We want to add a household ironing board to the range, for people in flats who iron once or twice a week and put the thing away afterwards. Plan on 200,000 a year. The top has to take the replacement covers sold for 1100 x 330 mm boards, so that size is fixed to within 10 mm. Steam has to get away through the top. It also needs a rest for a hot iron, up to 2 kg with the sole at 210 °C, without the board getting marked.

People should be able to set any height from 750 to 850 mm, with no steps, using one hand while the other steadies the board. The top has to stay level within 2 degrees at every height. They will lean on it, so allow 250 N straight down over the middle of the stand, and it mustn't sink. It also mustn't tip when someone presses the nose with 70 N, 100 mm from the tip. Letting the height go should take between 15 and 40 N of hand force: easy enough for anyone, but not something that happens by a knock.

Folded, it must go in a cupboard space of 1600 x 400 x 80 mm and stay shut while it's carried. Keep it to 4.5 kg, because people lift it with one arm. It lives indoors, with steam and the odd splash. We need it to leave the factory at about €12 complete, and I'd rather spend that on a stand that feels solid than on trim. How you make it and who supplies what is up to you.

The designer's answer:

**What the loads ask for**

The hard case is 250 N on a low board, when the legs lie flattest. The top must rise level and stop anywhere, and one hand must release it. Against that stand 4.5 kg, 80 mm folded and €12.

I first consider a trestle, with a telescoping pair of legs at each end. It needs at least 100 mm of adjustment in both pairs and two locks set alike, which one hand cannot do. Crossed legs need one lock. The outer pair hinges 70 mm from the heel; the inner pair hangs on an axle that slides in two rails. The outer legs measure 408 mm from hinge to crossing and 720 mm on to the feet, the inner ones 381 and 672 mm. Both ratios are the same, so the top stays parallel to the floor. The longer pair reaches under the nose, the end that overhangs.

With 319 mm of slide travel the board reaches 915 mm, and I take 730 mm as its lowest working height. For each millimetre that the slide moves, the top rises 1.0 mm at full height and 1.7 mm at 730 mm. By the same ratio, 250 N on top pulls the axle toward the nose with up to 1.69 × 250 = 422 N. One lock has to hold that.

**Stopping at any height**

A notched bar is the obvious lock. At 10 mm pitch it would give steps of 10 to 17 mm, and the brief wants none. I use a plain 7.94 mm rod from the axle, running through an 8.3 mm hole in a 1.9 mm plate. A spring tilts the plate 8.3 degrees, where both edges of the hole bite. The plate rocks in a slot 16.2 mm above the rod's axis, and the biting edges are 3.1 mm apart along the rod. It locks itself if friction exceeds 3.1 / (2 × 16.2) = 0.095, which dry zinc-plated steel should give. Bringing the rod up to 8 mm from the slot would thin the folded board, but would need 0.19, and I don't trust that. So the axle and rod sit 25.5 mm below the deck.

The plate's couple bends the rod: 422 N × 16.2 mm is 6.9 N·m, or 140 MPa, and about 175 MPa if the lower edge takes all the friction. The rod is S355. The plate is C45 hardened to 45 HRC, so that its edges stay sharp.

Pushed the other way, the rod straightens the plate and slips through, so raising the top should need no release. That works only if the hanging legs push harder than the spring drags. I keep the spring light, 1 mm wire and about 8 N. This costs me release force.

The release is one bent 6.35 mm rod under the board. Its short finger presses the plate about 5 degrees past square, and the rod runs free both ways. The handle stops against the lock brace. A hard squeeze then pries the shaft down, so the lower edge of the rail's window lies level with the bearing clips' bore and steel takes the force.

The plate's lower end is also the carrying catch. With the legs folded and the handle let go, it hooks a spacer on the crossing rivet with a seat raked 10 degrees. The same handle frees it.

**Where the kilograms go**

A solid 0.8 mm steel deck would weigh about 2 kg and hold the steam. Bought expanded mesh, 28 x 14 mm, weighs 0.6 kg and needs only trimming. Its long diamonds span the two rails. Round it runs a 9.5 mm square tube with a 0.5 mm wall.

The legs are 19.05 mm S355 tube with a 0.8 mm wall. At 730 mm each carries about 34 N·m at the crossing, so 34,000 / 197 mm³ gives about 170 MPa. A 1 mm wall would add nearly 0.4 kg. The feet splay to 292 mm between centres.

The rails are 34 x 12 mm channels of 0.61 mm DC01, open sides facing. Their flanges carry the slides and their webs hold them sideways. Two cross channels pass through windows in the webs and reach the rim on both sides; the 1.21 mm one holds the lock. Rails of 0.76 mm sheet would bring the board to 4.6 kg. The thinner ones are weakest at the lock's windows, where the right rail keeps only 10.8 x 0.61 mm of upper flange, 28 mm above the middle of what remains below. At 730 mm the rails span 611 mm from hinge to slides. With 250 N right over the windows, each bears 125 × 392 × 219 / 611 = 17,600 N·mm, and 17,600 / (28 × 6.6) gives about 95 MPa. DC01 yields at 140 MPa or more, and the 40 mm of free flange would buckle at about 160 MPa. How far the flanges give over the slides belongs to the test for sinking.

**Parking a hot iron**

The rest is a 310 x 212 mm tray pressed from 0.61 mm steel. Two lobes slope at 30 degrees into its window. The iron stands crosswise, its sole on a silicone pad good for 230 °C and clear of the paint, its heel against the other lobe. Two tubes from the rails' ends carry it. Even if one took all of 25 N, 149 mm beyond the rail, it would see only about 85 MPa.

**Making 200,000**

At this volume, tooling for pressings and mouldings pays. Legs, rim, supports and release rod are bent on machines, which asks for one radius per piece or smooth tangent arcs. Rails and braces are blanked and folded, with cut-outs relieved at the bends. With €12 in mind, axle, ties, sleeves and spacer are sawn from stock sizes and need no tooling of their own. Slides, clips and the handle's guide are moulded in PA6, caps and grip in TPE, with draft and mostly even walls. Rivets are cold headed with hollow tails. I buy the mesh, M6 washers and elastic tape. The felt is die-cut, 7 mm thick, and the cover is sewn.

The top is welded first: braces, rails, tray supports, rim, deck, tray. It is powder coated, and then the release rod goes through the right rail and its clips snap in. Each leg pair is welded and coated, and the pairs are riveted at the crossing. Collars, control rod, axle, sleeves and slides follow. With the top face down, the spring and plate go in, and the stand enters through gaps in the rails' lower flanges, 38 mm noseward of its folded place. The hinge rivet then keeps the slides away from those gaps. Grip, pads, caps, felt and cover finish it.

**Against the brief**

- Top 1100 x 330 mm: met; the cloth adds 0.5 mm a side.
- Steam: met, by open mesh under felt and cloth.
- Damp and the odd splash: the steel is painted or zinc-plated and the braces have drain holes, but the lock counts on dry friction. Its grip on a wet rod has to be tried under 250 N; if it slips, the rod must sit further below the slot.
- Iron at 210 °C, 2 kg: the supports carry it, at about 85 of S355's 355 MPa, and the pads are good for 230 °C. That nothing gets marked isn't shown; marking to be tested.
- Any height from 750 to 850 mm: met, 730 to 915 mm without steps, freed by one handle.
- Level within 2 degrees: parallel by geometry; the effect of play is to be tested.
- 250 N over the stand: the legs hold, at about 170 MPa against a yield of 355; leaning at the board's own middle raises that to about 225 MPa. The rivet at the crossing could reach about 210 MPa if the load sat on the legs' centre lines, so it and any sinking are to be tested. If the rivet bends, it has to be thicker than 6 mm.
- 70 N at the nose: estimated 80 N at 915 mm, the worst height (44 N of board × 395 mm / 217 mm of overhang). To be tested.
- Release at 15 to 40 N: missed. I estimate 7 to 20 N, so a knock could drop the board with a hot iron on it. A stronger spring would mend it, but the top would no longer rise without the handle. So before production the release rod needs a return spring of its own, adding 14 N at the grip as the plate lets go, which makes 21 to 34 N. Its wire and its seats on rod and brace have to be worked out, and the handle's guide has to be checked for the extra pull. The model lacks this spring.
- Folded 1600 x 400 x 80 mm: met, about 1420 x 331 x 70 mm.
- Stays shut when carried: the catch is there; to be tested.
- 4.5 kg: not yet shown; on paper it comes to about 4.48 kg. Rails of 0.76 mm sheet would miss it at 4.6 kg; over the pair's 100,000 mm² the 0.61 mm sheet, the tray's gauge, saves 100,000 × 0.15 × 7.85 / 1,000,000 = 0.12 kg. Only about 0.02 kg is left, and the release rod's return spring has yet to come out of that. Heavier felt or cloth would put it over, so the finished board has to be weighed, and lighter felt must make up any excess.
- €12: not costed; material, bought pieces, welding, coating and assembly have to be priced before tools are ordered. Bought mesh, a plain rod and plate for the lock, sawn stock and one handle for lock and catch serve it.

One more weak spot: under an iron's sole the mesh sags an estimated 1 mm and is near its yield. Stronger mesh would put the mass over again, so before production this one has to be tried with 250 N on an iron, and must spring back flat.

design.py (build123d, millimetres) builds the pieces and their assembly, and ends with product, the parts list, where each made piece names the folder of its shop programs. Its other words: bodies: what moves as one, the first standing still; joins: how the copies of a body hold; joints: a tree, each at 0 in the pose drawn; after: joints that move first; holds_by: the pair that keeps a setting, or hand, or load; lifted: off the floor for this move; stops: copies that meet at the end of a range; loops: pins that close a linkage; followers: pushed along until they touch; springs: their two ends; order: each copy with the way it comes from, and how far; show: about six seconds of the product at work; carries: the load of its use; yearly: how many are made in a year; spec: the ratings, loads, sizes and flows of such a product; turn: leaves its place by turning.

FILE: design.py
"""Folding ironing board, folded. The top's pieces count from the middle of the heel, under the deck; the nose lies toward -y."""
from functools import cache
from math import acos, asin, atan2, cos, degrees, hypot, radians, sin, sqrt, tan

from build123d import *


# Top
top_l, top_w = 1100, 330
top_corners = [(160, 0, 97), (top_w / 2, -250, 2500), (top_w / 2, -755, 900), (90, -1036, 130)]  # x, y, radius, heel to nose
nose_r, nose_angle = 74, 42
rim, rim_wall, rim_r = 9.525, 0.5, 1  # square tube
deck_t, deck_inset = 2, 3
mesh_l, mesh_w, strand = 28, 14, 0.8  # expanded metal; its cold-worked 2 x 0.8 strands lean on edge and are drawn upright
felt_t, cloth_t, edge_r = 7, 0.5, 4
hem, hem_room, elastic_w, elastic_t = 35, 5, 6, 1  # the elastic is sewn on at 1.5 times its free length

# Legs
leg_d, foot_x = 19.05, 146
leg_wall, leg_bend_r, leg_stub, pivot_y = 0.8, 76, 12, -478
outer_upper, outer_lower, inner_lower = 408, 720, 672  # pivot to hinge, and pivot to the feet; the longer pair reaches under the nose
inner_x, outer_x = 24, 45
inner_splay, outer_splay = 24, 21
cap_d, cap_l, cap_r = 22.5, 26, 4
cap_floor, cap_bore, cap_ledge = 5, 18.6, 1.5  # tight on the tube, whose edge stands on a thick ledge
ring_h, ring_r, rings_at = 0.25, 0.8, (5, 11)  # gripping rings in caps and grip, from the mouth
inner_tie_at, outer_tie_at = 330, 400  # from the pivot
axle_z, axle_d, axle_hole = -25.5, 7.938, 8.5
cross_d, cross_wall, cross_hole = 9.525, 1.5, 9.7  # hinge tube and ties, which pass through both walls of the legs
sleeve_d, sleeve_bore, spacer_d, spacer_wall = 14.287, 8.4, 7.938, 0.7
rivet_d, rivet_hole, head_d, head_h = 6, 6.5, 11, 2.4
tail_bore, tail_in, curl_d, curl_h = 4.6, 2, 9, 1  # semi-tubular: only the hollow tail is rolled over
washer_d, washer_bore, washer_t = 12, 6.4, 1.6  # M6 washers, nylon and ISO 7089
play, end_play, weld_play, draft = 0.4, 0.6, 0.1, 0.6
full_height = 915  # the working heights run from 730 to this

# Rails, slides and braces
rail_x, rail_h, rail_w, rail_t = 72, 34, 12, 0.61
tongue_h, rail_tapers = 8.5, (25, 3)  # the ends clear the cover's hem and the folded legs
entry, gate_z = 38, -32  # the legs enter this far toward the nose, through gates in the lower flanges
tab_h, stop_l, lance, relief = 7.5, 16, 1.5, 0.8
slide_l, slide_h, slide_w, slide_wall, slide_bore, slide_taper = 28, 31.9, 10, 2, 8.4, 2
brace_w, brace_h, brace_t = 40, 8.65, 1.21
heel_y, heel_w, heel_t = -290, 20, 0.91
drain_d, drain_x = 5, 45

# Height lock
ear_root, ear_w, ear_z, ear_hole, seat_h = 60, 22, -35, 8.6, 1.8
rod_d, rod_past, rod_point = 7.938, 8, 2
eye_l, eye_end, eye_hole = 26, 13, 8.3  # the rod's end is pressed flat and pierced
plate_t, plate_bend_r, plate_hole, plate_w = 1.9, 3, 8.3, 24
plate_up, shoulder, waist, shank_w, slot_w = 6, 0.5, 25, 14, 3.2
hook_back, hook_rake, hook_grab, hook_gap, hook_l, hook_toe = 13, 10, 0.8, 0.8, 11, 3.2  # the raked seat keeps the legs' weight from opening it
lever_d, lever_bend_r, lever_in = 6.35, 7, 10
finger_x, finger_l, finger_lean, finger_gap = 8.5, 16, -12, 4.5  # the gap lets a worn plate tilt from 8 to 20 degrees
handle_x, handle_l, handle_slope, lever_shift = 118, 78, 32, 12
clip_w, clip_bore, clip_wall, clip_barb, clip_tip, clip_foot = 10, 6.8, 1.8, 0.8, 3, 2.5
clips_x, guide_at, guide_wall = (22, 80), 13, 3  # the outer clip stands by the rail, whose steel bears the shaft when the handle is squeezed hard
grip_d, grip_l, grip_floor, grip_bore = 11, 42, 2, 5.9
spring_d, spring_wire, spring_coils, spring_free = 12.4, 1, 8, 31  # light, so that the legs' weight pushes the rod through when the top is lifted

# Iron rest
tray_w, tray_l, tray_gap, tray_corner, tray_r = 310, 212, 9, 18, 3.6
tray_t, tray_h = 0.61, 12
window_w, window_l, window_y, window_r, lip = 142, 148, 106, 9, 2
lobe_reach, lobe_root, lobe_tip, lobe_r = 38, 57, 37, 56
lobe_slope, dish_h, dish_end_slope = 30, 25, 45  # the lobes are cut from the walls of a drawn dish
pad_d, pad_back, pad_t = 43, 5.5, 2
stem_d, barb_d, barb_h, stems = 4, 5.4, 2.5, [(-5, -10), (-5, 10)]
support_d, support_wall, support_r, support_roll = 9.525, 0.8, 29, 55
support_corners = [(0, -64), (0, 7), (32, 42), (32, 150)]

# Worked out: scissor stand
inner_upper = outer_upper * inner_lower / outer_lower  # the pivot divides both pairs alike, so the top stays level
uppers = (outer_upper, inner_upper)
cover_z = deck_t + felt_t + cloth_t
folded = (leg_d + sleeve_d) / 2 * outer_upper / sum(uppers)  # the pivot's depth under the axles when the outer legs lie on the sleeves
raised = (full_height - cover_z + axle_z - cap_d / 4) * outer_upper / (outer_upper + outer_lower)
outer_fold, inner_fold = (degrees(asin(folded / upper)) for upper in uppers)
opening = degrees(asin(raised / outer_upper)) - outer_fold
crossing = opening + degrees(asin(raised / inner_upper)) - inner_fold
pivot_z = axle_z - folded
hinge_y, axle_y = pivot_y + sqrt(outer_upper**2 - folded**2), pivot_y - sqrt(inner_upper**2 - folded**2)
stroke = hinge_y - axle_y - sum(sqrt(upper**2 - raised**2) for upper in uppers)
stop_y = axle_y + stroke + slide_l / 2
web_x = rail_x - rail_t
slide_x, slide_z = web_x - play, -rail_h / 2 - axle_z
axle_l = 2 * (slide_x - slide_wall - play)
sleeve_l = slide_x - slide_w - inner_x - leg_d / 2 - play
spacer_l = 2 * inner_x - leg_d - play
pivot_x = outer_x + leg_d / 2
pivot_grip, hinge_grip = (2 * x + washer_t + play for x in (pivot_x, rail_x))
tab_window = relief + tab_h + lance
gates = [(hinge_y - entry, cross_d + 3), (axle_y - entry, slide_l + 3)]
brace_l, brace_z = top_w - 2 * rim, -rail_t - brace_h  # the braces pass under the rails' upper flanges

# Worked out: lock
eye_t, eye_w, eye_blend = 0.4 * rod_d, 1.96 * rod_d, 1.2 * rod_d
collar_l = (spacer_l - eye_t - play) / 2
plate_y = pivot_y + hook_back  # the slot's edge, on which the plate rocks
cock = degrees(acos(rod_d / hypot(plate_hole, plate_t)) - atan2(plate_t, plate_hole))  # both edges of the hole bite the rod
hole_down = (brace_z - axle_z - plate_t / 2 * sin(radians(cock))) / cos(radians(cock))
caught = Vector(0, -hook_back, pivot_z - brace_z).rotate(Axis.X, cock)  # the folded spacer, seen from the plate
hook_tip = caught - Vector(0, hook_grab, spacer_d / 2 + hook_gap).rotate(Axis.X, -hook_rake)
hook_reach, tip_down = -hook_tip.Y, -hook_tip.Z
seat_down = tip_down + (hook_reach - plate_bend_r) * tan(radians(hook_rake))
lever_z = brace_z - play - lever_d / 2


def finger_tip(turn):
    """Where the finger's bearing edge lies from the lever's axis."""
    return Vector(0, lever_d / 2, -finger_l).rotate(Axis.X, finger_lean + turn)


lever_y = plate_y - finger_gap + (lever_z + finger_tip(0).Z - brace_z) * tan(radians(cock)) - finger_tip(0).Y
brace_y0 = lever_y - lever_in
brace_y1 = brace_y0 + brace_w
lever_turn = handle_slope + degrees(asin(play / (brace_y1 - 2 * brace_t - lever_y)))  # squeezed, the handle meets the brace
pressed = Vector(0, plate_y - lever_y, brace_z - lever_z) - finger_tip(lever_turn)
release = cock - degrees(atan2(pressed.Y, pressed.Z))
guide_l = (guide_at + clip_w / 2) * tan(radians(handle_slope)) + lever_d / 2 / cos(radians(handle_slope)) - clip_bore / 2  # at rest, it lies in the guide
lock_slots = [  # in the brace's floor: x, y, length, width
    (0, plate_y - weld_play + slot_w / 2, shank_w + 2 * play, slot_w),
    *[(x, lever_y, clip_w + play, clip_bore + 2 * clip_wall + play) for x in clips_x],
    (handle_x, lever_y + guide_at, clip_bore + 2 * guide_wall + play, clip_w + play)]
brace_windows = [(heel_y, heel_w + 2 * weld_play), (brace_y0 + brace_w / 2, brace_w + 2 * weld_play)]  # in the rails' webs: y, width
lever_window = (lever_y + lever_shift - finger_l - 4 * play, lever_y + lever_shift + lever_d, lever_z - clip_bore / 2)  # from y, to y, down to z: level with the clips' bore
spring_y = plate_y + plate_t / cos(radians(cock)) + (axle_z + spring_d / 2 - brace_z) * tan(radians(cock))
spring_l = brace_y1 - brace_t - spring_y
rod_l = brace_y1 + rod_past - axle_y

# Worked out: iron rest
support_x, support_z = web_x - support_d / 2, rail_t - rail_h + support_d / 2  # in the rails' lower corners, 14 under the rim
tray_z = support_z + support_corners[-1][0] * sin(radians(support_roll)) + support_d / 2 + tray_t
window_side = [(window_w / 2, window_l / 2, window_r), (window_w / 2, lobe_root, window_r), (window_w / 2 - lobe_reach, lobe_tip, lobe_r)]
window_side += [(x, -y, r) for x, y, r in window_side[::-1]]
window_corners = window_side + [(-x, -y, r) for x, y, r in window_side]
pad_places = [Rot(0, 0, a) * Pos(window_w / 2 + lip) * Rot(0, -lobe_slope) * Pos(-lip - pad_back) for a in (0, 180)]


def rounded(corners):
    """A face through corners (x, y, radius)."""
    with BuildSketch() as sketch:
        with BuildLine():
            FilletPolyline([c[:2] for c in corners], radius=[c[2] for c in corners], close=True)
        make_face()
    return sketch.face()


def bent(corners, radius):
    """The centre line of a bent tube or rod."""
    with BuildLine() as line:
        FilletPolyline(corners, radius=radius)
    return line.wire()


def angle_section(a, b, t, r):
    """Sheet bent square: legs a along x and b along y, from the outer corner."""
    with BuildSketch() as sketch:
        Polygon((0, 0), (a, 0), (a, t), (t, t), (t, b), (0, b), align=None)
        fillet(sketch.vertices().sort_by_distance((0, 0))[0], r + t)
        fillet(sketch.vertices().sort_by_distance((t, t))[0], r)
    return sketch.face()


def channel_section(w, h, t, r):
    """Sheet bent to a U: its back on the x axis, open toward +y."""
    with BuildSketch() as sketch:
        with Locations((-w / 2, 0)):
            add(angle_section(w / 2, h, t, r))
        mirror(about=Plane.YZ)
    return sketch.face()


def make_round(d, length, bore=0):
    """A length of rod or tube along x, about its middle."""
    with BuildPart() as part:
        with BuildSketch(Plane.YZ):
            Circle(d / 2)
            if bore:
                Circle(bore / 2, mode=Mode.SUBTRACT)
        extrude(amount=length / 2, both=True)
    return part.part


def make_bent(path, d, wall=0):
    with BuildPart() as part:
        with BuildSketch(Plane(path @ 0, z_dir=path % 0)):
            Circle(d / 2)
            if wall:
                Circle(d / 2 - wall, mode=Mode.SUBTRACT)
        sweep(path=path)
    return part.part


def make_cup(d, length, bore, floor, r, ledge=0):
    """A push-on cap, closed at z = 0 and open toward +z; inside a ledge, the floor is half as thick."""
    middle = [(bore / 2 - ledge, floor), (bore / 2 - 2 * ledge, floor / 2), (0, floor / 2)] if ledge else [(0, floor)]
    with BuildPart() as part:
        with BuildSketch(Plane.XZ) as section:
            Polygon((0, 0), (d / 2 - length * tan(radians(draft)), 0), (d / 2, length), (bore / 2 + 0.5, length), (bore / 2, length - 1), (bore / 2, floor), *middle, align=None)
            fillet(section.vertices().group_by(Axis.Y)[0].sort_by(Axis.X)[-1], r)
            with Locations([(bore / 2 + ring_r - ring_h, length - z) for z in rings_at]):
                Circle(ring_r)
        revolve(axis=Axis.Z)
    return part.part


# Top


def top_polygon():
    nose = (0, -top_l - nose_r / sin(radians(nose_angle)) + nose_r, nose_r)
    return [*top_corners, nose, *[(-x, y, r) for x, y, r in top_corners[::-1]]]


@cache
def outline(inset=0):
    """The rim's outer edge, or a line that far inside it."""
    edge = rounded(top_polygon()).outer_wire()
    return Face(edge.offset_2d(-inset) if inset else edge)


def make_rim():
    """One tube, drawn round a former; its ends are butt-welded in the middle of the heel."""
    with BuildPart() as part:
        with BuildSketch(Plane.YZ):
            with Locations((-rim / 2, -rim / 2)):
                RectangleRounded(rim, rim, rim_r)
                RectangleRounded(rim - 2 * rim_wall, rim - 2 * rim_wall, rim_r - rim_wall, mode=Mode.SUBTRACT)
        sweep(path=outline(rim / 2).outer_wire())
        Box(2 * weld_play, 3 * rim, 3 * rim, mode=Mode.SUBTRACT)  # the weld's root gap
    return part.part


def make_deck():
    """Stock mesh, trimmed to the outline; the long way of its diamonds spans the rails."""
    k = 1 - strand * hypot(mesh_l, mesh_w) / (mesh_l * mesh_w)
    diamond = Face(Wire.make_polygon([(k * mesh_l / 2, 0), (0, k * mesh_w / 2), (-k * mesh_l / 2, 0), (0, -k * mesh_w / 2)]))
    columns = round(top_w / mesh_l)
    openings = [Pos(i * mesh_l / 2, -j * mesh_w / 2) * diamond for j in range(2 * top_l // mesh_w + 1) for i in range(-columns, columns + 1) if (i + j) % 2]
    with BuildPart() as part:
        extrude(outline(deck_inset).cut(*openings).faces().sort_by(SortBy.AREA)[-1], amount=deck_t, dir=(0, 0, 1), clean=False)
    return part.part


def make_felt():
    with BuildPart() as part:
        extrude(outline(deck_inset), amount=felt_t, dir=(0, 0, 1))
    return part.part


def padded_top(grow):
    """The shape that the cloth is drawn over, grown by so much."""
    with BuildPart() as part:
        extrude(outline(-grow).moved(Pos(0, 0, -rim - grow)), amount=rim + deck_t + felt_t + 2 * grow, dir=(0, 0, 1))
        fillet(part.edges().group_by(Axis.Z)[-1], edge_r + grow)
        fillet(part.edges().group_by(Axis.Z)[0], rim_r + grow)
    return part.part


def make_cover():
    with BuildPart() as part:
        add(padded_top(cloth_t))
        add(padded_top(0), mode=Mode.SUBTRACT)
        extrude(outline(hem), amount=2 * rim, dir=(0, 0, -1), mode=Mode.SUBTRACT)
    return part.part


def make_elastic():
    with BuildPart() as part:
        extrude(Face(outline(hem - elastic_w).outer_wire(), [outline(hem).outer_wire()]), amount=elastic_t, dir=(0, 0, -1))
    return part.part


def rail_ends(inset=rim):
    """Where the web meets the inside of the rim, or another line inside the edge; nose first."""
    cut = outline(inset).intersect(Edge.make_line((rail_x, 0), (rail_x, -top_l)))
    return sorted(v.Y for v in cut.vertices())


def rail_end_cuts():
    """What is cut from the web's ends, as (y, z)."""
    return [[(y - s, -tongue_h), (step, -tongue_h), (step + s * taper, gate_z), (step + s * taper, -2 * rail_h), (y - s, -2 * rail_h)]
            for y, step, s, taper in zip(rail_ends(), rail_ends(hem + hem_room), (1, -1), rail_tapers)]


def make_rail(lever):
    """A channel with windows for the braces, two gates, the hinge's hole, and a tab whose edge stops the slide at full height."""
    y0, y1 = rail_ends()
    with BuildPart() as part:
        with BuildSketch(Plane.XZ.offset(-y1)):
            with Locations(Location((0, -rail_h / 2), 90)):
                add(channel_section(rail_h, rail_w, rail_t, rail_t))
        extrude(amount=y1 - y0)
        with BuildSketch(Plane.YZ):
            for cut in rail_end_cuts():
                add(Face(Wire.make_polygon(cut)))
            for y, length in gates:
                with Locations((y, gate_z)):
                    Rectangle(length, rail_h, align=(Align.CENTER, Align.MAX))
            with Locations((hinge_y, axle_z)):
                Circle(rivet_hole / 2)
            with Locations((stop_y + stop_l / 2, -rail_h / 2 - 2 * rail_t - relief)):
                Rectangle(stop_l + 2 * lance, tab_window, align=(Align.CENTER, Align.MIN))
        extrude(amount=-2 * rail_w, mode=Mode.SUBTRACT)
        with BuildSketch(Plane.YZ):
            for y, width in brace_windows:
                with Locations((y, 0)):
                    Rectangle(width, weld_play - brace_z, align=(Align.CENTER, Align.MAX))
            if lever:
                start, end, z = lever_window
                with Locations((start, 0)):
                    Rectangle(end - start, -z, align=(Align.MIN, Align.MAX))
        extrude(amount=-2 * rail_t, mode=Mode.SUBTRACT)
        with BuildSketch(Plane.XZ.offset(-stop_y)):
            with Locations(Location((0, -rail_h / 2), 180)):
                add(angle_section(tab_h, 2 * rail_t + relief, rail_t, rail_t))
        extrude(amount=-stop_l)
    return part.part


def make_right_rail():
    return make_rail(lever=True)


def make_left_rail():
    return make_rail(lever=False).mirror(Plane.YZ)


def make_brace(y, w, t):
    """A channel from rim to rim, with two drain holes."""
    with BuildPart() as part:
        with BuildSketch(Plane.YZ):
            with Locations((y, brace_z)):
                add(channel_section(w, brace_h, t, t))
        extrude(amount=brace_l / 2, both=True)
        with Locations((drain_x, y), (-drain_x, y)):
            Hole(drain_d / 2, 2 * brace_h)
    return part.part


def make_heel_brace():
    return make_brace(0, heel_w, heel_t)


# Height lock


def ear_corners():
    """The ear that seats the spring and guides the rod, as (x, z)."""
    side = [(ear_root / 2, brace_z - 3), (ear_w / 2, axle_z + 3), (ear_w / 2, ear_z)]
    return side + [(-x, z) for x, z in side[::-1]]


def make_lock_brace():
    """The plate rocks in its floor, and the lever is clipped under it."""
    t = brace_t
    with BuildPart() as part:
        add(make_brace(brace_y0 + brace_w / 2, brace_w, t))
        with BuildSketch(Plane.XY):
            for x, y, length, width in lock_slots:
                with Locations((x, y)):
                    RectangleRounded(length, width, play)
            with Locations((0, brace_y1 - 2 * t - relief)):
                Rectangle(ear_root + 2 * lance, brace_w, align=(Align.CENTER, Align.MIN))
        extrude(amount=brace_z, mode=Mode.SUBTRACT)
        with BuildSketch(Plane.YZ):  # ear
            with Locations(Location((brace_y1, brace_z + t), 180)):
                add(angle_section(2 * t + relief, brace_z + t - ear_z, t, t))
        extrude(amount=ear_root / 2, both=True)
        with BuildSketch(Plane.XZ.offset(-brace_y1)):
            with Locations((0, ear_corners()[0][1])):
                Rectangle(ear_root, rail_h, align=(Align.CENTER, Align.MAX))
            add(Face(Wire.make_polygon(ear_corners())), mode=Mode.SUBTRACT)
        extrude(amount=t, mode=Mode.SUBTRACT)
        with Locations(Plane.XZ.offset(-brace_y1)), Locations((0, axle_z)):  # a drawn collar centres the spring
            Cylinder((ear_hole + t) / 2, t + seat_h, align=(Align.CENTER, Align.CENTER, Align.MIN))
            Cylinder(ear_hole / 2, 2 * (t + seat_h), mode=Mode.SUBTRACT)
    return part.part


def make_lock_plate():
    """Its origin is where its nose face rocks on the brace. The shoulders set its hole in line with the ear's; the barb is the transport catch."""
    t, foot = plate_t, seat_down + hook_l
    with BuildPart() as part:
        with BuildSketch(Plane.XZ) as blade:
            side = [(shank_w / 2, plate_up), (shank_w / 2, -shoulder), (plate_w / 2, -shoulder), (plate_w / 2, -waist), (shank_w / 2, -waist), (shank_w / 2, -foot)]
            Polygon(*[(-x, z) for x, z in side], *side[::-1], align=None)
            fillet(blade.vertices().filter_by_position(Axis.Y, -waist, 0), t / 2)
            with Locations((0, -hole_down)):
                Circle(plate_hole / 2, mode=Mode.SUBTRACT)
        extrude(amount=-t)
        with BuildSketch(Plane.XY.offset(-seat_down)):
            with Locations(Location((plate_w / 2, t), 180)):
                add(angle_section(plate_w / 2, hook_toe + t, t, plate_bend_r))
        extrude(amount=-hook_l)
        with BuildSketch(Plane.YZ.offset(plate_w / 2)):  # raked seat and lead-in ramp
            Polygon((-plate_bend_r, -seat_down), (-hook_reach, -tip_down), (-hook_reach, -tip_down - t), (-hook_toe, -foot), align=None)
        extrude(amount=-t)
    return part.part


def make_spring():
    with BuildPart() as part:
        with BuildSketch():
            Circle(spring_d / 2)
            Circle(spring_d / 2 - spring_wire, mode=Mode.SUBTRACT)
        extrude(amount=spring_l)
    return part.part


def make_control_rod():
    """Along z from its eye, which is the origin. The point finds plate, spring and ear."""
    neck = eye_l - eye_end
    with BuildPart() as part:
        with BuildSketch(Plane.XY.offset(neck)):
            SlotOverall(eye_w, eye_t, rotation=90)
        with BuildSketch(Plane.XY.offset(neck + eye_blend)):
            Circle(rod_d / 2)
        loft()
        extrude(part.faces().sort_by(Axis.Z)[0], amount=eye_l)
        extrude(part.faces().sort_by(Axis.Z)[-1], amount=rod_l - neck - eye_blend)
        chamfer(part.faces().sort_by(Axis.Z)[-1].edges(), rod_point)
        with Locations(Plane.YZ):
            Cylinder(eye_hole / 2, rod_d, mode=Mode.SUBTRACT)
    return part.part


def lever_path():
    """Finger, shaft and handle; the shaft is the x axis."""
    finger = Vector(0, 0, -finger_l).rotate(Axis.X, finger_lean)
    handle = Vector(0, handle_l, 0).rotate(Axis.X, -handle_slope)
    return bent([finger + (finger_x, 0, 0), (finger_x, 0, 0), (handle_x, 0, 0), handle + (handle_x, 0, 0)], lever_bend_r)


def make_lever():
    return make_bent(lever_path(), lever_d)


def make_stirrup(depth, wall):
    """A U that snaps into the lock brace, whose underside is y = 0; its bend is centred so far below."""
    bore, out, catch = clip_bore / 2, clip_bore / 2 + wall, brace_t + 2 * weld_play
    with BuildPart() as part:
        with BuildSketch() as section:
            with Locations((0, -depth)):
                Circle(out)
                Circle(bore, mode=Mode.SUBTRACT)
                Rectangle(2 * out, out, align=(Align.CENTER, Align.MIN), mode=Mode.SUBTRACT)
            Polygon((bore, -depth), (out, -depth), (out, -wall), (out + clip_foot, -wall), (out + clip_foot, 0), (out, 0), (out, catch),
                    (out + clip_barb, catch), (out + clip_barb, catch + clip_barb), (out - clip_barb, catch + clip_tip), (bore, catch + clip_tip), align=None)
            fillet(section.vertices().sort_by_distance((out, -wall))[0], wall / 2)
            fillet([section.vertices().sort_by_distance((out, y))[0] for y in (0, catch)], play)
            mirror(about=Plane.YZ)
        extrude(amount=-clip_w, taper=draft)
    return part.part


def make_lever_clip():
    """A bearing of the lever's shaft."""
    return make_stirrup(brace_z - lever_z, clip_wall)


def make_lever_guide():
    """It straddles the handle, which drops onto its bend."""
    return make_stirrup(brace_z - lever_z + guide_l, guide_wall)


def make_grip():
    return make_cup(grip_d, grip_l, grip_bore, grip_floor, grip_floor)


# Legs


inner_leg = (inner_x, inner_splay, inner_upper, inner_lower)
outer_leg = (outer_x, outer_splay, outer_upper, outer_lower)


def leg_path(x, splay, upper, lower):
    """From the top end through the pivot, at the origin, to the foot."""
    way = Vector(sin(radians(splay)), cos(radians(splay)))
    knee = (0, lower - (foot_x - x) / tan(radians(splay)))
    return bent([(0, -upper - leg_stub), knee, Vector(foot_x - x, lower) - way * cap_floor], leg_bend_r)

def make_leg(x, splay, upper, lower, top_hole, tie_at):
    with BuildPart() as part:
        add(make_bent(leg_path(x, splay, upper, lower), leg_d, leg_wall))
        with BuildSketch(Plane.YZ):
            Circle(rivet_hole / 2)
            with Locations((-upper, 0)):
                Circle(top_hole / 2)
            with Locations((tie_at, 0)):
                Circle(cross_hole / 2)
        extrude(amount=leg_d, both=True, mode=Mode.SUBTRACT)
    return part.part


def make_inner_leg():
    return make_leg(*inner_leg, axle_hole, inner_tie_at)


def make_outer_leg():
    return make_leg(*outer_leg, cross_hole, outer_tie_at)


def make_inner_tie():
    return make_round(cross_d, 2 * inner_x + leg_d, cross_d - 2 * cross_wall)


def make_outer_tie():
    return make_round(cross_d, 2 * outer_x + leg_d, cross_d - 2 * cross_wall)


def make_hinge_tube():
    return make_round(cross_d, 2 * (web_x - end_play), cross_d - 2 * cross_wall)


def make_axle():
    return make_round(axle_d, axle_l)


def make_sleeve():
    return make_round(sleeve_d, sleeve_l, sleeve_bore)


def make_collar():
    """Two of them centre the rod's eye between the inner legs."""
    return make_round(sleeve_d, collar_l, sleeve_bore)


def make_spacer():
    return make_round(spacer_d, spacer_l, spacer_d - 2 * spacer_wall)

def make_washer():
    with BuildPart() as part:
        with BuildSketch():
            Circle(washer_d / 2)
            Circle(washer_bore / 2, mode=Mode.SUBTRACT)
        extrude(amount=washer_t)
    return part.part


def make_rivet(grip, curled=True):
    """The head bears on z = 0. The hollow tail is rolled over a washer to a set height, which leaves the joint its play."""
    wall = (rivet_d**2 - tail_bore**2) / (curl_d**2 - tail_bore**2)
    end = -grip - (curl_h if curled else curl_h / wall)
    tail = [(curl_d / 2, end), (curl_d / 2, -grip), (rivet_d / 2, -grip)] if curled else [(rivet_d / 2, end)]
    with BuildPart() as part:
        with BuildSketch(Plane.XZ) as section:
            Polygon((0, tail_in - grip), (tail_bore / 2, tail_in - grip), (tail_bore / 2, end), *tail, (rivet_d / 2, 0), (head_d / 2, 0), (head_d / 2, head_h), (0, head_h), align=None)
            fillet(section.vertices().group_by(Axis.Y)[-1].sort_by(Axis.X)[-1], head_h / 2)
        revolve(axis=Axis.Z)
    return part.part


def make_pivot_rivet():
    return make_rivet(pivot_grip)


def make_hinge_rivet():
    return make_rivet(hinge_grip)


def make_slide():
    """The socket's axis is z; the closed face, at z = 0, runs on the rail's web. The taper keeps the load next to the web."""
    with BuildPart() as part:
        with BuildSketch():
            with Locations((0, slide_z)):
                RectangleRounded(slide_l, slide_h, 3)
        extrude(amount=-slide_w, taper=slide_taper)
        with BuildSketch(Plane.XY.offset(-slide_w)) as pockets:
            with Locations((0, slide_z)):
                Rectangle(slide_l - 2 * slide_wall, slide_h - 2 * slide_wall)
            Circle(slide_bore / 2 + slide_wall, mode=Mode.SUBTRACT)
            Rectangle(0.75 * slide_wall, 2 * slide_h, mode=Mode.SUBTRACT)
            fillet(pockets.vertices(), slide_wall / 2)
            Circle(slide_bore / 2)
        extrude(amount=slide_w - slide_wall, taper=draft, mode=Mode.SUBTRACT)
        fillet(part.faces().filter_by(Plane.XY).group_by(Axis.Z)[-2].edges(), slide_wall / 4)
    return part.part


def make_foot_cap():
    return make_cup(cap_d, cap_l, cap_bore, cap_floor, cap_r, cap_ledge)


# Iron rest


def tray_outline(inset=0):
    with BuildSketch() as sketch:
        with BuildLine():
            r, front = tray_w / 2 - inset, tray_gap - window_y + inset
            middle = tray_gap + tray_l - tray_w / 2 - window_y
            FilletPolyline((-r, middle), (-r, front), (r, front), (r, middle), radius=tray_corner - inset)
            CenterArc((0, middle), r, 0, 180)
        make_face()
    return sketch.face()


def tray_form(under, depth):
    """What lies beneath the tray's top face (under = 0) or its underside (under = tray_t), before the window is cut."""
    slopes = (lobe_slope, dish_end_slope)
    mouth = [size + 2 * lip + 2 * under * tan(radians(s / 2)) for size, s in zip((window_w, window_l), slopes)]
    floor = [size - 2 * dish_h / tan(radians(s)) for size, s in zip(mouth, slopes)]
    with BuildPart() as part:
        extrude(tray_outline(under).moved(Pos(0, 0, -under)), amount=depth - under, dir=(0, 0, -1))
        for z, size in ((0, mouth), (dish_h, floor)):
            with BuildSketch(Plane.XY.offset(-under - z)):
                RectangleRounded(*size, window_r + lip)
        loft(ruled=True, mode=Mode.SUBTRACT)
        fillet(part.faces().sort_by(Axis.Z)[-1].edges(), tray_r - under)
    return part.part


def make_tray():
    """Its origin is the middle of the window, on the top face. The iron stands crosswise in the window: sole on one pad, heel against the other lobe."""
    with BuildPart() as part:
        add(tray_form(0, 2 * dish_h))
        add(tray_form(tray_t, 2 * dish_h), mode=Mode.SUBTRACT)
        with BuildSketch(Plane.XY.offset(-tray_h)):  # the skirt's edge
            add(tray_outline(-1))
            add(tray_outline(tray_r), mode=Mode.SUBTRACT)
        extrude(amount=-2 * dish_h, mode=Mode.SUBTRACT)
        extrude(rounded(window_corners), amount=2 * dish_h, both=True, mode=Mode.SUBTRACT)
        with Locations(pad_places), Locations(stems):
            Hole(stem_d / 2, 2 * tray_t)
    return part.part


def make_rest_pad():
    with BuildPart() as part:
        with BuildSketch() as face:
            Circle(pad_d / 2)
            split(bisect_by=Plane.YZ.offset(pad_back), keep=Keep.BOTTOM)
            fillet(face.vertices().group_by(Axis.X)[-1], 1.5)
        extrude(amount=pad_t)
        fillet(part.edges().group_by(Axis.Z)[-1], 0.6)
        with Locations(stems):
            Cylinder(stem_d / 2, tray_t + weld_play, align=(Align.CENTER, Align.CENTER, Align.MAX))
            with Locations((0, 0, -tray_t - weld_play)):
                Cone(stem_d / 2 - 0.5, barb_d / 2, barb_h, align=(Align.CENTER, Align.CENTER, Align.MAX))
    return part.part


def support_path():
    return bent(support_corners, support_r)


def make_support():
    return make_bent(support_path(), support_d, support_wall)


# Places


sides = [Rot(0, 0, 0), Rot(0, 180, 0)]
inner, outer = (Pos(0, pivot_y, pivot_z) * Rot(0, 0, turn) * Rot(-fold, 0, 0) for turn, fold in ((0, inner_fold), (180, outer_fold)))  # the inner feet lie toward +y, the outer feet toward -y
cap_places = [legs * side * Pos(foot_x, lower) * Rot(0, 0, -splay) * Rot(90, 0, 0) for legs, (_, splay, _, lower) in ((inner, inner_leg), (outer, outer_leg)) for side in sides]
deck_z = -min((place * make_foot_cap()).bounding_box().min.Z for place in cap_places)
top = Pos(0, 0, deck_z)


def at(x, y, z):
    return [x, y, deck_z + z]


if __name__ == "__main__":
    across = Rot(0, 90, 0)
    assembly = Compound(children=[
        top * make_rim(),  # Rim-1
        top * make_deck(),  # Deck-1
        top * Pos(0, 0, deck_t) * make_felt(),  # Felt-1
        top * make_cover(),  # Cover-1
        top * Pos(0, 0, -rim - cloth_t) * make_elastic(),  # Elastic-1
        top * Pos(rail_x) * make_right_rail(),  # Right rail-1
        top * Pos(-rail_x) * make_left_rail(),  # Left rail-1
        top * Pos(0, heel_y) * make_heel_brace(),  # Heel brace-1
        top * make_lock_brace(),  # Lock brace-1
        top * Pos(0, plate_y, brace_z) * Rot(-cock, 0, 0) * make_lock_plate(),  # Lock plate-1
        top * Pos(0, spring_y, axle_z) * Rot(-90, 0, 0) * make_spring(),  # Spring-1
        top * Pos(0, axle_y, axle_z) * Rot(-90, 0, 0) * make_control_rod(),  # Control rod-1
        top * Pos(0, lever_y, lever_z) * make_lever(),  # Lever-1
        *[top * Pos(x + clip_w / 2, lever_y, brace_z) * Plane.YZ.location * make_lever_clip() for x in clips_x],  # Lever clip
        top * Pos(handle_x, lever_y + guide_at + clip_w / 2, brace_z) * Rot(90, 180, 0) * make_lever_guide(),  # Lever guide-1
        top * Pos(handle_x, lever_y, lever_z) * Rot(-handle_slope, 0, 0) * Pos(0, handle_l + grip_floor) * Rot(90, 0, 0) * make_grip(),  # Grip-1
        *[top * inner * side * Pos(inner_x) * make_inner_leg() for side in sides],  # Inner leg
        *[top * outer * side * Pos(outer_x) * make_outer_leg() for side in sides],  # Outer leg
        top * inner * Pos(0, inner_tie_at) * make_inner_tie(),  # Inner tie-1
        top * outer * Pos(0, outer_tie_at) * make_outer_tie(),  # Outer tie-1
        *[top * place * make_foot_cap() for place in cap_places],  # Foot cap
        top * Pos(0, hinge_y, axle_z) * make_hinge_tube(),  # Hinge tube-1
        top * Pos(rail_x, hinge_y, axle_z) * across * make_hinge_rivet(),  # Hinge rivet-1
        top * Pos(pivot_x, pivot_y, pivot_z) * across * make_pivot_rivet(),  # Pivot rivet-1
        top * Pos(rail_x - hinge_grip, hinge_y, axle_z) * across * make_washer(),  # Rivet washer-1
        top * Pos(pivot_x - pivot_grip, pivot_y, pivot_z) * across * make_washer(),  # Rivet washer-2
        top * Pos(0, pivot_y, pivot_z) * make_spacer(),  # Spacer-1
        *[top * Pos(0, pivot_y, pivot_z) * side * Pos((inner_x + outer_x - washer_t) / 2) * across * make_washer() for side in sides],  # Washer
        top * Pos(0, axle_y, axle_z) * make_axle(),  # Axle-1
        *[top * Pos(0, axle_y, axle_z) * side * Pos(slide_x - slide_w - sleeve_l / 2) * make_sleeve() for side in sides],  # Sleeve
        *[top * Pos(0, axle_y, axle_z) * side * Pos((spacer_l - collar_l) / 2) * make_collar() for side in sides],  # Collar
        *[top * Pos(0, axle_y, axle_z) * Rot(0, 0, turn) * Pos(slide_x) * Plane.YZ.location * make_slide() for turn in (0, 180)],  # Slide
        top * Pos(0, window_y, tray_z) * make_tray(),  # Tray-1
        *[top * Pos(0, window_y, tray_z) * place * make_rest_pad() for place in pad_places],  # Rest pad
        *[top * Pos(s * support_x, 0, support_z) * side * Rot(0, -s * support_roll, 0) * make_support() for s, side in zip((1, -1), sides)],  # Support
    ])

UP, DOWN, RIGHT, LEFT, HEEL = [0, 0, 1], [0, 0, -1], [1, 0, 0], [-1, 0, 0], [0, 1, 0]
silver, grey, zinc = "#a6adc0 paint", "#9e9fae plastic", "zinc steel"
made = {
    "Rim": ("structural steel S355", silver), "Right rail": ("steel DC01", silver), "Left rail": ("steel DC01", silver),
    "Heel brace": ("steel DC01", silver), "Lock brace": ("steel DC01", silver), "Tray": ("steel DC01", silver),
    "Inner leg": ("structural steel S355", silver), "Outer leg": ("structural steel S355", silver), "Support": ("structural steel S355", silver),
    "Inner tie": ("mild steel S235", silver), "Outer tie": ("mild steel S235", silver), "Hinge tube": ("mild steel S235", silver),
    "Lever": ("structural steel S355", zinc), "Control rod": ("structural steel S355", zinc), "Axle": ("structural steel S355", zinc),
    "Lock plate": ("steel C45", zinc), "Spring": ("spring steel", zinc), "Spacer": ("mild steel S235", zinc),
    "Pivot rivet": ("cold-heading steel C10C", zinc), "Hinge rivet": ("cold-heading steel C10C", zinc),
    "Slide": ("PA6", grey), "Sleeve": ("PA6", grey), "Collar": ("PA6", grey), "Lever clip": ("PA6", grey), "Lever guide": ("PA6", grey),
    "Foot cap": ("TPE", grey), "Grip": ("TPE", grey),
    "Rest pad": ("silicone", "#a3abb4 plastic"),  # a heat-stabilised grade for 230 C
    "Felt": ("felt", "white felt"), "Cover": ("fabric", "#e9e6ec fabric"),
}
pieces = {name: {"folder": name.lower().replace(" ", "_"), "material": material, "finish": finish} for name, (material, finish) in made.items()}
for name in ("Pivot rivet", "Hinge rivet"):
    pieces[name]["set"] = True
along_handle = list(Vector(0, 1, 0).rotate(Axis.X, -handle_slope))
rails, braces, clips = ["Right rail-1", "Left rail-1"], ["Heel brace-1", "Lock brace-1"], ["Lever clip-1", "Lever clip-2", "Lever guide-1"]
sliders = {"right slide": "Slide-1", "left slide": "Slide-2", "rod": "Control rod-1"}

product = {
    "name": "Folding ironing board",
    "yearly": 200000,
    "pieces": {
        **pieces,
        "Deck": {"bought": "expanded steel mesh 28 x 14 x 2 x 0.8, raised, cut to size", "material": "steel DC01", "finish": silver, "grams": 600},
        "Washer": {"bought": "NYLON M6"},
        "Rivet washer": {"bought": "ISO7089 M6"},
        "Elastic": {"bought": "braided elastic tape 6 x 1", "material": "rubber", "finish": "white fabric", "grams": 10},
    },
    "bodies": {  # rivets, washers, spacer, axle and sleeves are free to turn on their own
        "top": ["Rim-1"],
        "outer legs": ["Outer leg-1", "Outer leg-2", "Outer tie-1", "Hinge tube-1", "Pivot rivet-1", "Rivet washer-2", "Washer-1", "Washer-2", "Spacer-1", "Foot cap-3", "Foot cap-4"],
        "inner legs": ["Inner leg-1", "Inner leg-2", "Inner tie-1", "Axle-1", "Sleeve-1", "Sleeve-2", "Collar-1", "Collar-2", "Foot cap-1", "Foot cap-2"],
        **{body: [copy] for body, copy in sliders.items()},
        "lever": ["Lever-1", "Grip-1"],
        "plate": ["Lock plate-1"],
    },
    "joins": [
        *[[a, b, "weld"] for a in braces for b in rails],  # projection welds, where the braces' walls cross under the flanges
        *[["Deck-1", b, "weld"] for b in ("Rim-1", *rails)],  # resistance welds
        *[["Rim-1", b, "weld"] for b in (*rails, *braces)],  # one robot TIG tack at each end
        *[[f"Support-{n + 1}", rail, "weld"] for n, rail in enumerate(rails)],  # a short robot TIG seam along web and flange
        *[[f"Support-{n}", "Tray-1", "weld"] for n in (1, 2)],  # resistance welds
        *[[f"Outer leg-{n}", b, "weld"] for n in (1, 2) for b in ("Hinge tube-1", "Outer tie-1")],  # robot TIG at the outer wall; the inner wall only locates
        *[[f"Inner leg-{n}", "Inner tie-1", "weld"] for n in (1, 2)],  # likewise
        ["Hinge rivet-1", "Rivet washer-1", "stake"], ["Pivot rivet-1", "Rivet washer-2", "stake"],
        *[[clip, "Lock brace-1", "snap"] for clip in clips],
        *[[f"Foot cap-{n + 1}", leg, "press"] for n, leg in enumerate(("Inner leg-1", "Inner leg-2", "Outer leg-1", "Outer leg-2"))],
        ["Grip-1", "Lever-1", "press"],
        *[[f"Rest pad-{n}", "Tray-1", "snap"] for n in (1, 2)],
        ["Elastic-1", "Cover-1", "sew"],
    ],
    "joints": [
        {"name": "lever", "type": "hinge", "on": "top", "moves": "lever", "at": at(0, lever_y, lever_z), "axis": RIGHT, "range": [0, lever_turn]},
        {"name": "plate", "type": "hinge", "on": "top", "moves": "plate", "at": at(0, plate_y, brace_z), "axis": RIGHT, "range": [0, release]},  # it rocks on the edge of its slot
        {"name": "open", "type": "hinge", "on": "top", "moves": "outer legs", "at": at(0, hinge_y, axle_z), "axis": RIGHT, "range": [0, opening],
         "after": {"lever": lever_turn}, "holds_by": ["Lock plate-1", "Control rod-1"], "lifted": True},  # folded, the plate's barb holds the spacer; once open, raising needs no lever
        {"name": "cross", "type": "hinge", "on": "outer legs", "moves": "inner legs", "at": at(0, pivot_y, pivot_z), "axis": LEFT, "range": [0, crossing]},
        *[{"name": body, "type": "slide", "on": "top", "moves": body, "at": point, "axis": HEEL, "range": [0, stroke]}
          for body, point in zip(sliders, (at(web_x - slide_w / 2, axle_y, axle_z), at(slide_w / 2 - web_x, axle_y, axle_z), at(0, brace_y1, axle_z)))],
    ],
    "loops": [{"between": ["inner legs", body], "at": at(x, axle_y, axle_z), "axis": RIGHT} for body, x in zip(sliders, (web_x - slide_w / 2, slide_w / 2 - web_x, 0))],
    "followers": [{"joint": "plate", "between": ["Lock plate-1", "Lever-1"], "toward": -1}],
    "springs": [{"copy": "Spring-1", "from": ["top", at(0, spring_y + spring_l, axle_z)], "to": ["plate", at(0, spring_y, axle_z)]}],
    "stops": [
        {"joint": "open", "at": 0, "between": ["Outer leg-1", "Sleeve-2"]},
        {"joint": "open", "at": opening, "between": ["Slide-1", "Right rail-1"]},
        {"joint": "lever", "at": 0, "between": ["Lever-1", "Lever guide-1"]},
        {"joint": "lever", "at": lever_turn, "between": ["Lever-1", "Lock brace-1"]},
    ],
    "order": [
        {"put": braces},
        {"put": ["Right rail-1"], "from": RIGHT, "travel": 100},
        {"put": ["Left rail-1"], "from": LEFT, "travel": 100},
        {"put": ["Support-1", "Support-2"], "from": HEEL, "travel": 70},
        {"put": ["Rim-1"], "from": UP, "travel": 15},
        {"put": ["Deck-1"], "from": UP, "travel": 10},
        {"put": ["Tray-1"], "from": UP, "travel": 30},  # the welded top is coated now, before anything that moves goes on
        {"put": ["Lever-1"], "turn": {"at": at(0, lever_y, lever_z), "axis": LEFT, "angle": 90 + finger_lean},  # its finger passes the rail lying flat
         "path": [[0, lever_shift, 0], [rail_x, 0, 0], [0, 0, -30]]},
        {"put": clips, "from": DOWN, "travel": 30},
        {"group": "inner pair", "steps": [
            {"put": ["Inner tie-1"]},
            {"put": ["Inner leg-1"], "from": RIGHT, "travel": 25},
            {"put": ["Inner leg-2"], "from": LEFT, "travel": 25}]},
        {"group": "stand", "steps": [
            {"put": ["Outer tie-1"]},
            {"put": ["Outer leg-1"], "from": LEFT, "travel": 25},
            {"put": ["Outer leg-2"], "from": RIGHT, "travel": 25},
            {"put": ["Hinge tube-1"], "from": RIGHT, "travel": 150},
            {"put": ["@inner pair"], "from": DOWN, "travel": 50},  # each pair is welded and coated first
            {"put": ["Washer-1", "Washer-2", "Spacer-1"], "from": DOWN, "travel": 20},
            {"put": ["Pivot rivet-1"], "from": RIGHT, "travel": 120},
            {"put": ["Rivet washer-2"], "from": LEFT, "travel": 10},
            {"put": ["Collar-1", "Collar-2"], "from": UP, "travel": 30},
            {"put": ["Control rod-1"], "from": UP, "travel": 30},
            {"put": ["Axle-1"], "from": RIGHT, "travel": 150},
            {"put": ["Sleeve-1"], "from": RIGHT, "travel": 50},
            {"put": ["Sleeve-2"], "from": LEFT, "travel": 50},
            {"put": ["Slide-1"], "from": RIGHT, "travel": 15},
            {"put": ["Slide-2"], "from": LEFT, "travel": 15}]},
        {"put": ["Spring-1"], "path": [[0, -2 * seat_h, 0], [0, 0, -30]]},
        {"put": ["Lock plate-1"], "from": list(Vector(0, 0, -1).rotate(Axis.X, -cock)), "travel": 45},  # the top lies face down, so the plate stands on its shoulders
        {"put": ["@stand"], "path": [[0, -entry, 0], [0, 0, -50]]},  # with the lever squeezed, so that the rod passes the plate
        {"put": ["Hinge rivet-1"], "from": RIGHT, "travel": 175},
        {"put": ["Rivet washer-1"], "from": LEFT, "travel": 10},
        {"put": ["Grip-1"], "from": along_handle, "travel": 55},
        *[{"put": [f"Rest pad-{n + 1}"], "from": list(Plane(place).z_dir), "travel": 10} for n, place in enumerate(pad_places)],
        *[{"put": [f"Foot cap-{n + 1}"], "from": list(-Plane(place).z_dir), "travel": 30} for n, place in enumerate(cap_places)],
        {"put": ["Felt-1"], "from": UP, "travel": 10},
        {"group": "sewn cover", "steps": [{"put": ["Cover-1"]}, {"put": ["Elastic-1"], "from": DOWN, "travel": 10}]},
        {"put": ["@sewn cover"], "from": UP, "travel": 25},  # the hem is stretched over the rim, nose first
    ],
    "show": [
        {"move": {"lever": lever_turn}, "seconds": 0.5},
        {"move": {"open": opening}, "seconds": 2},
        {"move": {"open": 40}, "seconds": 1},
        {"move": {"lever": 0}, "seconds": 0.8},
        {"move": {"lever": lever_turn}, "seconds": 0.5},
        {"move": {"open": 0}, "seconds": 1.5},
        {"move": {"lever": 0}, "seconds": 0.4},
    ],
    "carries": [{"on": ["Cover-1"], "newtons": 250}, {"on": ["Rest pad-1", "Rest pad-2"], "newtons": 25}],  # 250 N over the crossing
    "spec": {
        "size": [1420, top_w, 70], "grams": 4480,
        "work": [{"drive": "open", "by": "arm", "out": "rod", "travel": 318}, {"drive": "lever", "by": "finger", "out": "plate", "travel": 13}],
    },
}
